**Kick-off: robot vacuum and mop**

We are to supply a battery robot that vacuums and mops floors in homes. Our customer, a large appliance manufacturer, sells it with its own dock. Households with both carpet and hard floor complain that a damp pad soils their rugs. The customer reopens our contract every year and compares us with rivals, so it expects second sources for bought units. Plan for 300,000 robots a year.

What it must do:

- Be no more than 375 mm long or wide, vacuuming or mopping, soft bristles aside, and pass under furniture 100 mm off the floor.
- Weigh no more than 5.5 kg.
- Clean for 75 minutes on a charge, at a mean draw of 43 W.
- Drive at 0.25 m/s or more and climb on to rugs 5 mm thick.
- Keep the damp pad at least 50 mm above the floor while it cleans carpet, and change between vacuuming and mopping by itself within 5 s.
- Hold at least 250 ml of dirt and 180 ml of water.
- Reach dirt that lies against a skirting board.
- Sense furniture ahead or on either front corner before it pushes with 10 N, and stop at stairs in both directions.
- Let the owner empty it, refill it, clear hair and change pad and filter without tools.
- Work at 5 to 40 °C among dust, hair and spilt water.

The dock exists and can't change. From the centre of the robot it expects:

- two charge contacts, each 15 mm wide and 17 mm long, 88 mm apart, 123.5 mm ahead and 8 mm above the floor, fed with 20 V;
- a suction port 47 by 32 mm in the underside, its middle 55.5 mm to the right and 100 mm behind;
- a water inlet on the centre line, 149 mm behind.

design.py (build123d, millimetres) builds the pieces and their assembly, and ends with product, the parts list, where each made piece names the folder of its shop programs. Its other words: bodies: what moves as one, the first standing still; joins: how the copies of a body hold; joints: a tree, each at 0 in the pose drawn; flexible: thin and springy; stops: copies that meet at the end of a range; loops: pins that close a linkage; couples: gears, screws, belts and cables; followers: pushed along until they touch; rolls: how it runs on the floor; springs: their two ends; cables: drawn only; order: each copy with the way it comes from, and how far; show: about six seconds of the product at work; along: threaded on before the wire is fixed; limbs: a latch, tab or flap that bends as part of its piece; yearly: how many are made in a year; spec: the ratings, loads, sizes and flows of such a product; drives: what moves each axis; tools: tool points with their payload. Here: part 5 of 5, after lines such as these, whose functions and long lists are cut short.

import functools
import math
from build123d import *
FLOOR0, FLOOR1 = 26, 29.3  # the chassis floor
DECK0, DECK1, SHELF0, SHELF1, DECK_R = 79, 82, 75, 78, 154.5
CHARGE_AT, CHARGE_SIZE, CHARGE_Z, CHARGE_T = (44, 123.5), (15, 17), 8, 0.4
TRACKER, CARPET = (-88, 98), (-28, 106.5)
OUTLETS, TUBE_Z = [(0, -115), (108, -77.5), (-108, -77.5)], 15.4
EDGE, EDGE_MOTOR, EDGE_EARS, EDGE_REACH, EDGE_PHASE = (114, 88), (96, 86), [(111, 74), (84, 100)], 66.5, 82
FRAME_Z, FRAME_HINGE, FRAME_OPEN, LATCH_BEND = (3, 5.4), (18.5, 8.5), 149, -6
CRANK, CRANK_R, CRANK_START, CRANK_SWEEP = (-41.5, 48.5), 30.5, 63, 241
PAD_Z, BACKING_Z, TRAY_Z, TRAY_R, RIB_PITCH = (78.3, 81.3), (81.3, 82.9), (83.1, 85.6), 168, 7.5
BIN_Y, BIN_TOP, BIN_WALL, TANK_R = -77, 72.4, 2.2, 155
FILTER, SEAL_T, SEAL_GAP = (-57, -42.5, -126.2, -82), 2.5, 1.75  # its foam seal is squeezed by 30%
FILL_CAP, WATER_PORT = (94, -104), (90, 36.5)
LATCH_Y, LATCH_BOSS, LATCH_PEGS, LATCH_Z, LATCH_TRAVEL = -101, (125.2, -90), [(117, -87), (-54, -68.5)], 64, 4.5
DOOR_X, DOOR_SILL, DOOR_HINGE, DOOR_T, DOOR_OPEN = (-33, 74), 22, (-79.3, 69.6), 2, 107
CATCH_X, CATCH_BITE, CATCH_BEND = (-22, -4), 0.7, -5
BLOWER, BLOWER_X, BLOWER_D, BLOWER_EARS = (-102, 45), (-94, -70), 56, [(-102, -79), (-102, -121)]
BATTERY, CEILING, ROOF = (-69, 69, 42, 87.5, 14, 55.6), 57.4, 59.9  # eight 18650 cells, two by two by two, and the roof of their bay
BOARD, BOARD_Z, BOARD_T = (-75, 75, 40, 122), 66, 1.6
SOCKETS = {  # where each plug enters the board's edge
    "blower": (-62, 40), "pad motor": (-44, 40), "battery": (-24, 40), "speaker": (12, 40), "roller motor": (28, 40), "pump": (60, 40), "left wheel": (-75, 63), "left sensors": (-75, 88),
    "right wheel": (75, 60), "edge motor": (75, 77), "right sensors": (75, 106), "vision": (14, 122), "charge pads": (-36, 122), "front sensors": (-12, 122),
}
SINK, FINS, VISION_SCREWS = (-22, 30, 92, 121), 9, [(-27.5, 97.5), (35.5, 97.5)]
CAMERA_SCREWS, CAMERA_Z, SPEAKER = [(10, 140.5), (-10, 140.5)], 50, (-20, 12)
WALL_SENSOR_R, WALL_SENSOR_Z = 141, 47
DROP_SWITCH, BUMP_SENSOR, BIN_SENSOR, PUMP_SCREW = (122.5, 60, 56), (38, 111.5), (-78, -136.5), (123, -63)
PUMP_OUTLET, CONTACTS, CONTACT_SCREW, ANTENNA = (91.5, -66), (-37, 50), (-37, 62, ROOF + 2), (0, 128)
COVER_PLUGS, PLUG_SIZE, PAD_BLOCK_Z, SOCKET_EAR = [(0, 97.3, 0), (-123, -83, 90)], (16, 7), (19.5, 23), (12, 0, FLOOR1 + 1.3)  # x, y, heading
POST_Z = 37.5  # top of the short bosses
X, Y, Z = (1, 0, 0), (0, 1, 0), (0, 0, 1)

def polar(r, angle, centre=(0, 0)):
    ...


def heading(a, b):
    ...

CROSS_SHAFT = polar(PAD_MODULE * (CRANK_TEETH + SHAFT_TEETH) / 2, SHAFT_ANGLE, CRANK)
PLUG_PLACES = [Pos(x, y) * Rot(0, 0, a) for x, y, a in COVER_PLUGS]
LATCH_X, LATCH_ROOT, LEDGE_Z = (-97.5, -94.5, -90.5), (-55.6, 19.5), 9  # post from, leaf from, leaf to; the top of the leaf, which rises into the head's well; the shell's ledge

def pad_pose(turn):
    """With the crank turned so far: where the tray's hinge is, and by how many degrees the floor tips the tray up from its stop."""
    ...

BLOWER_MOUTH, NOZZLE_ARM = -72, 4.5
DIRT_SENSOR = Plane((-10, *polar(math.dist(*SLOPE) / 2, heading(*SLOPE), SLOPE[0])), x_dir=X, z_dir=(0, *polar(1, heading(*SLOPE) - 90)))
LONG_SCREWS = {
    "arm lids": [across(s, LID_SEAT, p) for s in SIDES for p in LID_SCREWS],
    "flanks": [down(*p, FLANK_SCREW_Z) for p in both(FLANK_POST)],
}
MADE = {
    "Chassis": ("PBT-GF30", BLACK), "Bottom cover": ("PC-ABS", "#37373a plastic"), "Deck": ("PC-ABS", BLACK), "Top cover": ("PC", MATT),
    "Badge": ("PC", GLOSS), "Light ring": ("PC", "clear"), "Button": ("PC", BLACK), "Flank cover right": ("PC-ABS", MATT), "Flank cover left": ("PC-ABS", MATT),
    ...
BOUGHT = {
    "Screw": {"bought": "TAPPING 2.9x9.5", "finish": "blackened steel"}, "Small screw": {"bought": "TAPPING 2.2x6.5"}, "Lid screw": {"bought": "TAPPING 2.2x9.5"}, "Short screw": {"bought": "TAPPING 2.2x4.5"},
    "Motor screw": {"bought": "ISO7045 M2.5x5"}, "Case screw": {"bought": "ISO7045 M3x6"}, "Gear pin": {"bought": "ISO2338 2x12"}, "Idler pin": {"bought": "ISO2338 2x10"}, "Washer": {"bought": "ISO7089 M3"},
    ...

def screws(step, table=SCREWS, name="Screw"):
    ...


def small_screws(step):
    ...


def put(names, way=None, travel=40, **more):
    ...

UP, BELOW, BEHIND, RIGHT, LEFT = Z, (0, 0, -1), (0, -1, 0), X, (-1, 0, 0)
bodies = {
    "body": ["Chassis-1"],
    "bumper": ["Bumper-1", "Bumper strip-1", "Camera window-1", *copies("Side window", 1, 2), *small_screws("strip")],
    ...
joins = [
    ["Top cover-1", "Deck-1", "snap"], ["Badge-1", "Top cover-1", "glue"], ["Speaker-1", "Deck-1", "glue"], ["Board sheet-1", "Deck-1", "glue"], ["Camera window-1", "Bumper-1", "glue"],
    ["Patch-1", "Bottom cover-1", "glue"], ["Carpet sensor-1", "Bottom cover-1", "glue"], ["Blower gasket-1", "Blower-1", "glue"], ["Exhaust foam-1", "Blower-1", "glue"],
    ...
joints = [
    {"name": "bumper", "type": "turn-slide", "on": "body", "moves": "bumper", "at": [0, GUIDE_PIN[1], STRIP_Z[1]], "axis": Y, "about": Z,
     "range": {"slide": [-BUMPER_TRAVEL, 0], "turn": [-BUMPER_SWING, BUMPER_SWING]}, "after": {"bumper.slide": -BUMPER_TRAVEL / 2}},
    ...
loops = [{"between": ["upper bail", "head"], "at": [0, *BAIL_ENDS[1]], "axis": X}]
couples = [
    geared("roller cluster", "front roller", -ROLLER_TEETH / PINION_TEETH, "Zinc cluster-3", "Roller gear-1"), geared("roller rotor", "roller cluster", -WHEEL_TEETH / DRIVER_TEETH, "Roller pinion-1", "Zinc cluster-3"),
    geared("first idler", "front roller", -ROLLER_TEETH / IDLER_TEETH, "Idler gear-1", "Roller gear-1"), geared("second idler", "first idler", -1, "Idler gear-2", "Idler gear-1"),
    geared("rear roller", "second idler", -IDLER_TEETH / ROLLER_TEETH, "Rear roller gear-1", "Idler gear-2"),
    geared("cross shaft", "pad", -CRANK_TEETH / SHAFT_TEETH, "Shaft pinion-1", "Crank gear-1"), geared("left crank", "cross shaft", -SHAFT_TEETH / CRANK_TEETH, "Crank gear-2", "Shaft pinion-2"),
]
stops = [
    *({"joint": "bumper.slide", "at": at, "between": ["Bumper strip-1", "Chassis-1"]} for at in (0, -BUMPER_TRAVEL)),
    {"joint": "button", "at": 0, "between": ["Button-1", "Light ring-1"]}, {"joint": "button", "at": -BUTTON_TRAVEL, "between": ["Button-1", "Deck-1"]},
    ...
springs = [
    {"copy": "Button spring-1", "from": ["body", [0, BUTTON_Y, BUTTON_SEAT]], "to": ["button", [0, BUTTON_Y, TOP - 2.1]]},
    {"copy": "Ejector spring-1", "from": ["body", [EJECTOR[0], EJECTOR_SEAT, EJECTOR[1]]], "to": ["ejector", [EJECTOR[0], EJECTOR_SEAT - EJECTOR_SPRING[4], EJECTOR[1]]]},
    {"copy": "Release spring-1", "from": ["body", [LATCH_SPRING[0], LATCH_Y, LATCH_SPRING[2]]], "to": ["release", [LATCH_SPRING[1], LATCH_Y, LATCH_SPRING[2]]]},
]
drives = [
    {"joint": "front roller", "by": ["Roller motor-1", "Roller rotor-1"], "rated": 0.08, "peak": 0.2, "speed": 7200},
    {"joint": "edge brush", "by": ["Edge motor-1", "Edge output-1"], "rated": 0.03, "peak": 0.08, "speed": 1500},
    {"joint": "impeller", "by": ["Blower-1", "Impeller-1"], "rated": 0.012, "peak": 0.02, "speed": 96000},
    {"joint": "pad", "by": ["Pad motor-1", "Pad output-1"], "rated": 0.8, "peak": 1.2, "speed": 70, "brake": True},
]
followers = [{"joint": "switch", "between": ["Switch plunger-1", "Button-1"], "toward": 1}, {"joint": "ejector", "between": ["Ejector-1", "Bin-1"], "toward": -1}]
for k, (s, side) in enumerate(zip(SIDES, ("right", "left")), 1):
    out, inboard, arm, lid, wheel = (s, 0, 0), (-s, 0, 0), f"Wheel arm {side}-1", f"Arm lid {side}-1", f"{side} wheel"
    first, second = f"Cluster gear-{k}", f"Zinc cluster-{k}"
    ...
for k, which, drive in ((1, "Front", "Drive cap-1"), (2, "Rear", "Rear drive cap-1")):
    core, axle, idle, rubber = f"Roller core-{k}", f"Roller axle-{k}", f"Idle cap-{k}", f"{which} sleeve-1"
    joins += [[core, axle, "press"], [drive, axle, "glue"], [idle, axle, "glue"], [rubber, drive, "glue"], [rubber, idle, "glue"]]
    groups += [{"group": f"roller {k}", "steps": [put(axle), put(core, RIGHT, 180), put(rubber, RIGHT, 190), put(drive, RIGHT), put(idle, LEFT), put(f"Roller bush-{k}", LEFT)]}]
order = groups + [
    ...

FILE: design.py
    put("@bumper", UP, 90), put("Bumper strip-1", BELOW), put(small_screws("strip"), BELOW), put("Battery pad-1", BELOW, 70), put("Battery-1", BELOW, 70), put("@bottom", BELOW, 90), put(screws("bottom cover"), BELOW),
    put("Frame latch-1", BELOW), put("@brush", BELOW), put("Flank cover right-1", RIGHT), put("Flank cover left-1", LEFT), put(screws("flanks", LONG_SCREWS, "Lid screw"), BELOW, 90),
    put("@bin", BEHIND, 130, aside={"Bin latch-1": [-LATCH_TRAVEL, 0, 0]}), put("@tray", BEHIND, 60), put("Tray pin-1", RIGHT), put("Tray pin-2", LEFT),
]

RED, WIRE, RIBBON, TUBE = "red rubber", "black rubber", "grey rubber", "clear"
PLUG_Z, PAIR = BOARD_Z + BOARD_T + 2.6, ((1, RED), (-1, WIRE))


def lead(d, finish, *points):
    """A cable through (x, y, z) points on the body, or (x, y, z, body). The second and the last but one only aim its ends."""
    leave, arrive = (Vector(*b[:3]) - Vector(*a[:3]) for a, b in (points[:2], points[-2:]))
    points = [points[0], *points[2:-2], points[-1]]
    runs = [Vector(*b[:3]) - Vector(*a[:3]) for a, b in zip(points, points[1:])]
    ways = [way.normalized() for way in (leave, *(a / a.length**2 + b / b.length**2 for a, b in zip(runs, runs[1:])), arrive)]
    return {"d": d, "finish": finish, "through": [[p[3] if len(p) > 3 else "body", [round(v, 1) for v in p[:3]], [round(v, 2) for v in way]] for p, way in zip(points, ways)]}


def plug(name, along=0):
    """A cable's last two points: ahead of the board's socket, and in its mouth."""
    x, y = SOCKETS[name]
    dx, dy = (0, 1 if y == BOARD[3] else -1) if y in BOARD[2:] else (1 if x > 0 else -1, 0)
    return [(x + k * dx + along * abs(dy), y + k * dy + along * abs(dx), PLUG_Z) for k in (3, 0)]

def spigot(outlet):
    """A tube's last two points: ahead of its nozzle, and on it."""
    return [(*polar(NOZZLE_ARM + k, heading(outlet, (0, 0)), outlet), TUBE_Z) for k in (3, 0)]


def on(body, *points):
    return [(*p, body) for p in points]


def cover_plug(k, end, aside=0):
    """A lead's last two points, into one end of a plug on the bottom cover."""
    return [tuple((PLUG_PLACES[k] * Pos(end * (PLUG_SIZE[0] / 2 + reach), aside, sum(PAD_BLOCK_Z) / 2)).position) for reach in (3, 0)]


def cover_socket(k, aside=0):
    """A loom's first two points, out of a socket in the chassis."""
    return [tuple((PLUG_PLACES[k] * Pos(-PLUG_SIZE[0] / 2 - reach, aside, SOCKET_EAR[2] + 0.7)).position) for reach in (0, 3)]


def manifold(angle):
    return [(*polar(r, angle, PUMP_OUTLET), TUBE_Z + 0.4) for r in (5, 8)]


# Supply rails: the pack gives 14.4 V through its protection and the board's 8 A fuse: 3 A as the mean of a run (blower 1.2, rollers 0.7, wheels 0.6,
# the rest 0.5), 5.1 A on carpet at full power, 9 A with every motor stalled. The dock's 20 V come in at the charge pads; a BQ24610 charges from them by itself,
# behind a blocking diode, 1.5 A up to 16.8 V, however flat the pack is. Button or dock turn on a MOSFET behind the fuse; the controller holds it, and lets go
# after an idle hour or at 12 V, so that the pack then gives under 0.1 mA. Behind it a TPS5430 makes 5 V, 3 A and an AMS1117 3.3 V, 0.8 A.
# The wheels speed up by 0.5 m/s2 at most, so that the caster stays down with a full tank.
# Wheel motors (limited to 1.25 A), roller motor (2.9 A), pad motor (0.5 A), edge motor (0.35 A): a DRV8871 each, on a lead of their own, which for the wheels and
# the pad carries the Hall encoder too. Shunts under the roller, edge and pad bridges tell the controller of a jam or a finger: it stops and backs off.
# PWM holds these motors and the pump to a mean of 12 V. The pad finds its zero by stowing at low current. Blower (2.3 A): its own driver, with PWM and speed lines. Pump (0.1 A): an AO3400A with a diode.
# Vision and radio module and camera: 5 V and a serial line. Speaker: a PAM8302. Cliff, wall, bump, drop and carpet sensors: 3.3 V and the controller's inputs,
# by the left, right and front looms; tracker, bin and dirt sensors share the left loom's I2C pair. The bottom cover's leads end in two blocks of pads that meet
# spring pins in the chassis, so it comes off with no lead or tube. No separate brakes and no fan.
# At a cliff, a hanging wheel or the button the controller brakes the wheel motors through their bridges, in reverse by 0.5 m/s2 at most, and releases all
# bridges once the encoders stand still; the watchdog releases them at once.
cables = [
    *(lead(d, colour, *((CONTACTS[0] + k, y, ROOF + 2) for y in (CONTACTS[1] - 7, 40)), (CONTACTS[0] + k, 33, 62.3), (-30.5 + k, 25.5, 66.3), (-24 + k, 33, 70), *plug("battery", k)) for d, k, colour in ((1.8, -3, RED), (1, 0, RIBBON), (1.8, 3, WIRE))),
    *(lead(1.4, colour, *on("head", (30, y, z), (26, y, z + 0.5)), (17 + k, y + 6, (z + 68) / 2), (24 + k, 31, 69), *plug("roller motor", k)) for y, z, k, colour in ((16.6, 59.2, 1.2, RED), (5.6, 35.6, -1.2, WIRE))),
    lead(2.5, WIRE, (*EDGE_MOTOR, FLOOR0 + 35), (96, 86, 64), (92, 83, 70.5), (84, 78.5, 71.5), *plug("edge motor")),
    lead(2.8, WIRE, (-77, CROSS_SHAFT[0] + 64, CROSS_SHAFT[1] - 1.2), (-77, 18, CROSS_SHAFT[1] - 1.2), (-68, 25.5, 64.8), (-53, 28, 68), *plug("pad motor")),
    lead(2.5, WIRE, (-101, BLOWER[0], BLOWER[1] + 15), (-101, BLOWER[0], 63), (-102.5, -92, 68), (-106, -64, 70.5), (-99, -48, 72), (-93, -25, 71), (-92, 12, 71), (-82, 24, 72.5), (-72, 28, 72), *plug("blower")),
    *(lead(1, colour, (112 + k, -66, 42.5), (112 + k, -66, 47), (111 + k, -61.5, 53), (107 + k, -50, 59.5), (102 + k, -40, 69), (100 + k, -25, 73), (100 + k, 14, 73), (90, 28 + k, 72), (71, 30 + k, 71), *plug("pump", k)) for k, colour in PAIR),
    *(lead(1, colour, (SPEAKER[0] + 8, SPEAKER[1] + k, DECK0 - 4.8), (-8, 12.5 + k, 74), (6 - k, 22, 72), *plug("speaker", -k)) for k, colour in PAIR),
    *(lead(1.2, colour, (x, SINK[3] - 3, POST_Z - 2), (x, 121, POST_Z - 2), (x, 127, 41), (x, 131.5, 62.5), (x, 124, PLUG_Z), *plug("vision", x - 14)) for x, colour in ((14, RED), (12.5, WIRE), (15.5, RIBBON))),
    lead(0.6, RIBBON, (0, 144, 62), (0, 140, 62), (-7, 131, 55), (-11, 125, 41), (-11, 121, POST_Z - 2), (-11, SINK[3] - 3, POST_Z - 2)),
    lead(1.1, WIRE, (*ANTENNA, DECK0 - 1.6), (*ANTENNA, 73), (4, 128, 62), (6, 124.5, 42), (6, 121, POST_Z - 2), (6, SINK[3] - 3, POST_Z - 2)),
    lead(1.2, RIBBON, *cover_socket(0, 2.4), (-17, 104, 31), (-27, 111, 32), (-29, 123, 46), (-20, 132, 64), *plug("front sensors", -3)),
    *(lead(1.2, colour, *cover_socket(0, k - 1), (-17, 101.2 + k, 31), (-29 - k, 106 + k, 32), (-32 - k, 122, 47), (-36 - k, 131, 62), *plug("charge pads", -1.2 * k)) for k, colour in PAIR),
    lead(1.2, RIBBON, *cover_socket(1), (-122, -97, 38), (-119, -84, 58), (-115, -60, 71.5), (-104, -42, 75.5), (-102.5, 10, 76), (-103, 45, 72), (-90, 79, 74), *plug("left sensors", -4)),
    # on the bottom cover
    lead(0.8, RIBBON, (*polar(5, -20, CARPET), 23), (*polar(8, -20, CARPET), 23), *cover_plug(0, -1, 2.6)),
    lead(0.8, RIBBON, (128, -50, 15.2), (127, -50.5, 18), (120, -53, 18.4), (107, -55.8, 15.4), (93, -58.6, 14.7), *((x, -60.9, 14.7) for x in (86, 76, 0, -74, -84)), (-95, -66, 14.7), (-112, -68.5, 16), *cover_plug(1, 1, -1)),
    lead(0.8, RIBBON, (-128, -50, 15.2), (-128.5, -51.5, 18), (-131, -60, 19), (-129, -68, 20.5), *cover_plug(1, 1, 1.5)),
    lead(1.6, RIBBON, (*TRACKER, POST_Z + 2.5), (*TRACKER, 46), (-88, 93, 64), *plug("left sensors", 6)),
    lead(1, RIBBON, (-71.5, BIN_SENSOR[1], POST_Z + 2.5), (-71.5, BIN_SENSOR[1], 44), (-84, -132, 65), (-104, -112, 72), (-109, -70, 73), (-101, -42, 75), (-100.5, 10, 76), (-101, 48, 72), (-90, 82, 72), *plug("left sensors", -6)),
    *(lead(1, colour, *on("head", *(DIRT_SENSOR.from_local_coords((k, 0, z)) for z in (3, 6))), (-22 + k, 6, 55), (-62, 28 + k, 58), (-84 + k, 38, 65), (-93 + k, 62, 70), (-89, 88 - k, 71), *plug("left sensors", 4 - k)) for k, colour in PAIR),
    # water: the tank's pick-up, and the pump's three tubes to the outlets over the pad
    lead(3, TUBE, *on("bin", (WATER_PORT[0], BIN_Y - 7.3, WATER_PORT[1]), (WATER_PORT[0], -88, WATER_PORT[1]), (92, -98, 26), (92, -99, 18), (92, -99, 14))),
    lead(2.5, TUBE, *manifold(-35), *spigot(OUTLETS[1])),
    lead(2.5, TUBE, *manifold(215), (76, -70.5, 15.8), (22, -68, 15.8), (6, -71.5, 15.8), (0, -84, 15.6), *spigot(OUTLETS[0])),
    lead(2.5, TUBE, *manifold(178), (68, -64, 15.8), (0, -64, 15.8), (-75, -66, 15.8), *spigot(OUTLETS[2])),
]
for s, side, colour in ((1, "right", RED), (-1, "left", WIRE)):
    loom = f"{side} sensors"
    middle = SOCKETS[loom][1]
    cables += [
        lead(2.6, WIRE, *on(f"{side} suspension", (s * 84.5, 50.5, 44.2), (s * 84.5, 50.5, 48)), (s * 88, 53.5, 58), (s * 85.5, 58.5, 67), *plug(f"{side} wheel")),
        lead(1.2, colour, (s * CHARGE_AT[0], 121, CHARGE_Z + CHARGE_T), (s * CHARGE_AT[0], 119.5, 12), (s * 43, 113, 15.6), (s * 38, 100, 15.6), (s * 24, 95.5, 17.5), *cover_plug(0, s, -1)),
        lead(0.8, RIBBON, (s * 43, 146, 20.2), (s * 42.7, 144.5, 22.7), (s * 41, 139, 23), (s * 37, 128, 18), (s * 39, 110, 17), (s * 35, 98.5, 17.5), (s * 22, 97, 20), *cover_plug(0, s, 1)),
        lead(1.2, RIBBON, (s * BUMP_SENSOR[0], 119, POST_Z + 2.5), (s * BUMP_SENSOR[0], 119.3, 44), (s * 32, 127, 55), *([(2, 129, 65)] if s > 0 else [(-17, 130, 66)]), *plug("front sensors", 1 + s)),
        lead(0.8, RIBBON, (s * 147.7, 54.5, 20.2), (s * 147.3, 55.5, 21.7), (s * 145.8, 58, 21.9), (s * 142.5, 66, 21.9), (s * 139, 73, 21.3), (s * 134, 77, 19.4), (s * 124, 73, 15.2), (s * 100, 69.5, 14.7), (s * 78, 75, 14.7), (s * 72, 88, 14.7),
             (s * 67.5, 100, 14.7), (s * 55, 102.5, 14.7), (s * 38, 96, 14.7), (s * 22, 94, 17), *cover_plug(0, s, -2.6)),
        lead(1.2, RIBBON, (s * 129.5, 74.8, WALL_SENSOR_Z + 15), (s * 128.5, 75, 66), (s * 112, 84, 71), (s * 90, middle, 71), *plug(loom)),
        lead(1.2, RIBBON, (s * 129, DROP_SWITCH[1] + 2.5, DROP_SWITCH[2] + 6.5), (s * 128.5, DROP_SWITCH[1] + 3, 66), (s * 115, 70, 73), (s * 90, middle - 6, 73), *plug(loom, -2)),
    ]

SHOW_TURNS = (0, *range(125, 175, 5), 185, 210, CRANK_SWEEP)
FLEXIBLE = {"Bail", "Frame latch"}
product = {
    "name": "Robot vacuum and mop", "yearly": 300000,
    "pieces": {**{name: {"folder": name.lower().replace(" ", "_"), "material": material, "finish": finish, **({"flexible": True} if name in FLEXIBLE else {})} for name, (material, finish) in MADE.items()}, **BOUGHT},
    "bodies": bodies, "joins": joins, "joints": joints, "stops": stops, "loops": loops, "couples": couples, "followers": followers, "springs": springs, "drives": drives, "cables": cables, "order": order,
    "limbs": [
        {"name": "frame latch", "of": "Frame latch-1", "box": [[LATCH_X[1] - 0.3, -62, 2], [-90, -52, LATCH_ROOT[1] - 0.2]], "at": [LATCH_X[1], *LATCH_ROOT], "axis": X, "range": [LATCH_BEND, 0]},
        {"name": "door catch", "of": "Bin door-1", "box": [[CATCH_X[0] + 0.1, BIN_Y - 3, DOOR_SILL - 1], [CATCH_X[1] + 0.2, BIN_Y + 5, DOOR_SILL + 2.8]], "at": [CATCH_X[0], BIN_Y - 1.3, DOOR_SILL + 1], "axis": Y, "range": [CATCH_BEND, 0]},
    ],
    "rolls": {"along": Y, "wheels": [["right wheel", "Tyre-1"], ["left wheel", "Tyre-2"], ["caster", "Caster roller-1"]]},
    "tools": [{"on": "Pad cloth-1", "at": [0, -135, PAD_Z[0]], "payload_kg": 0.05}],  # the water that the cloth holds
    "show": [
        {"move": {"roll": 220, "edge brush": 900, "front roller": -1080, "impeller": 2160}, "seconds": 1.8, "steady": True},
        *({"move": {"pad": b, "tray": -round(pad_pose(b)[1], 1)}, "seconds": round((b - a) / 90, 2), "steady": True} for a, b in zip(SHOW_TURNS, SHOW_TURNS[1:])),
        {"move": {"roll": 440, "edge brush": 1800, "front roller": -2160, "impeller": 4320}, "seconds": 1.8, "steady": True},
    ],
    "spec": {"size": [338, 339, 87], "grams": 5000, "volts": 14.4, "watts": 43, "run_hours": 1.7,
             "flows": [{"of": "air", "in": [20, -19.5, 28], "out": [FILTER[1] + 2, -104, 45], "bore": 10}]},
}
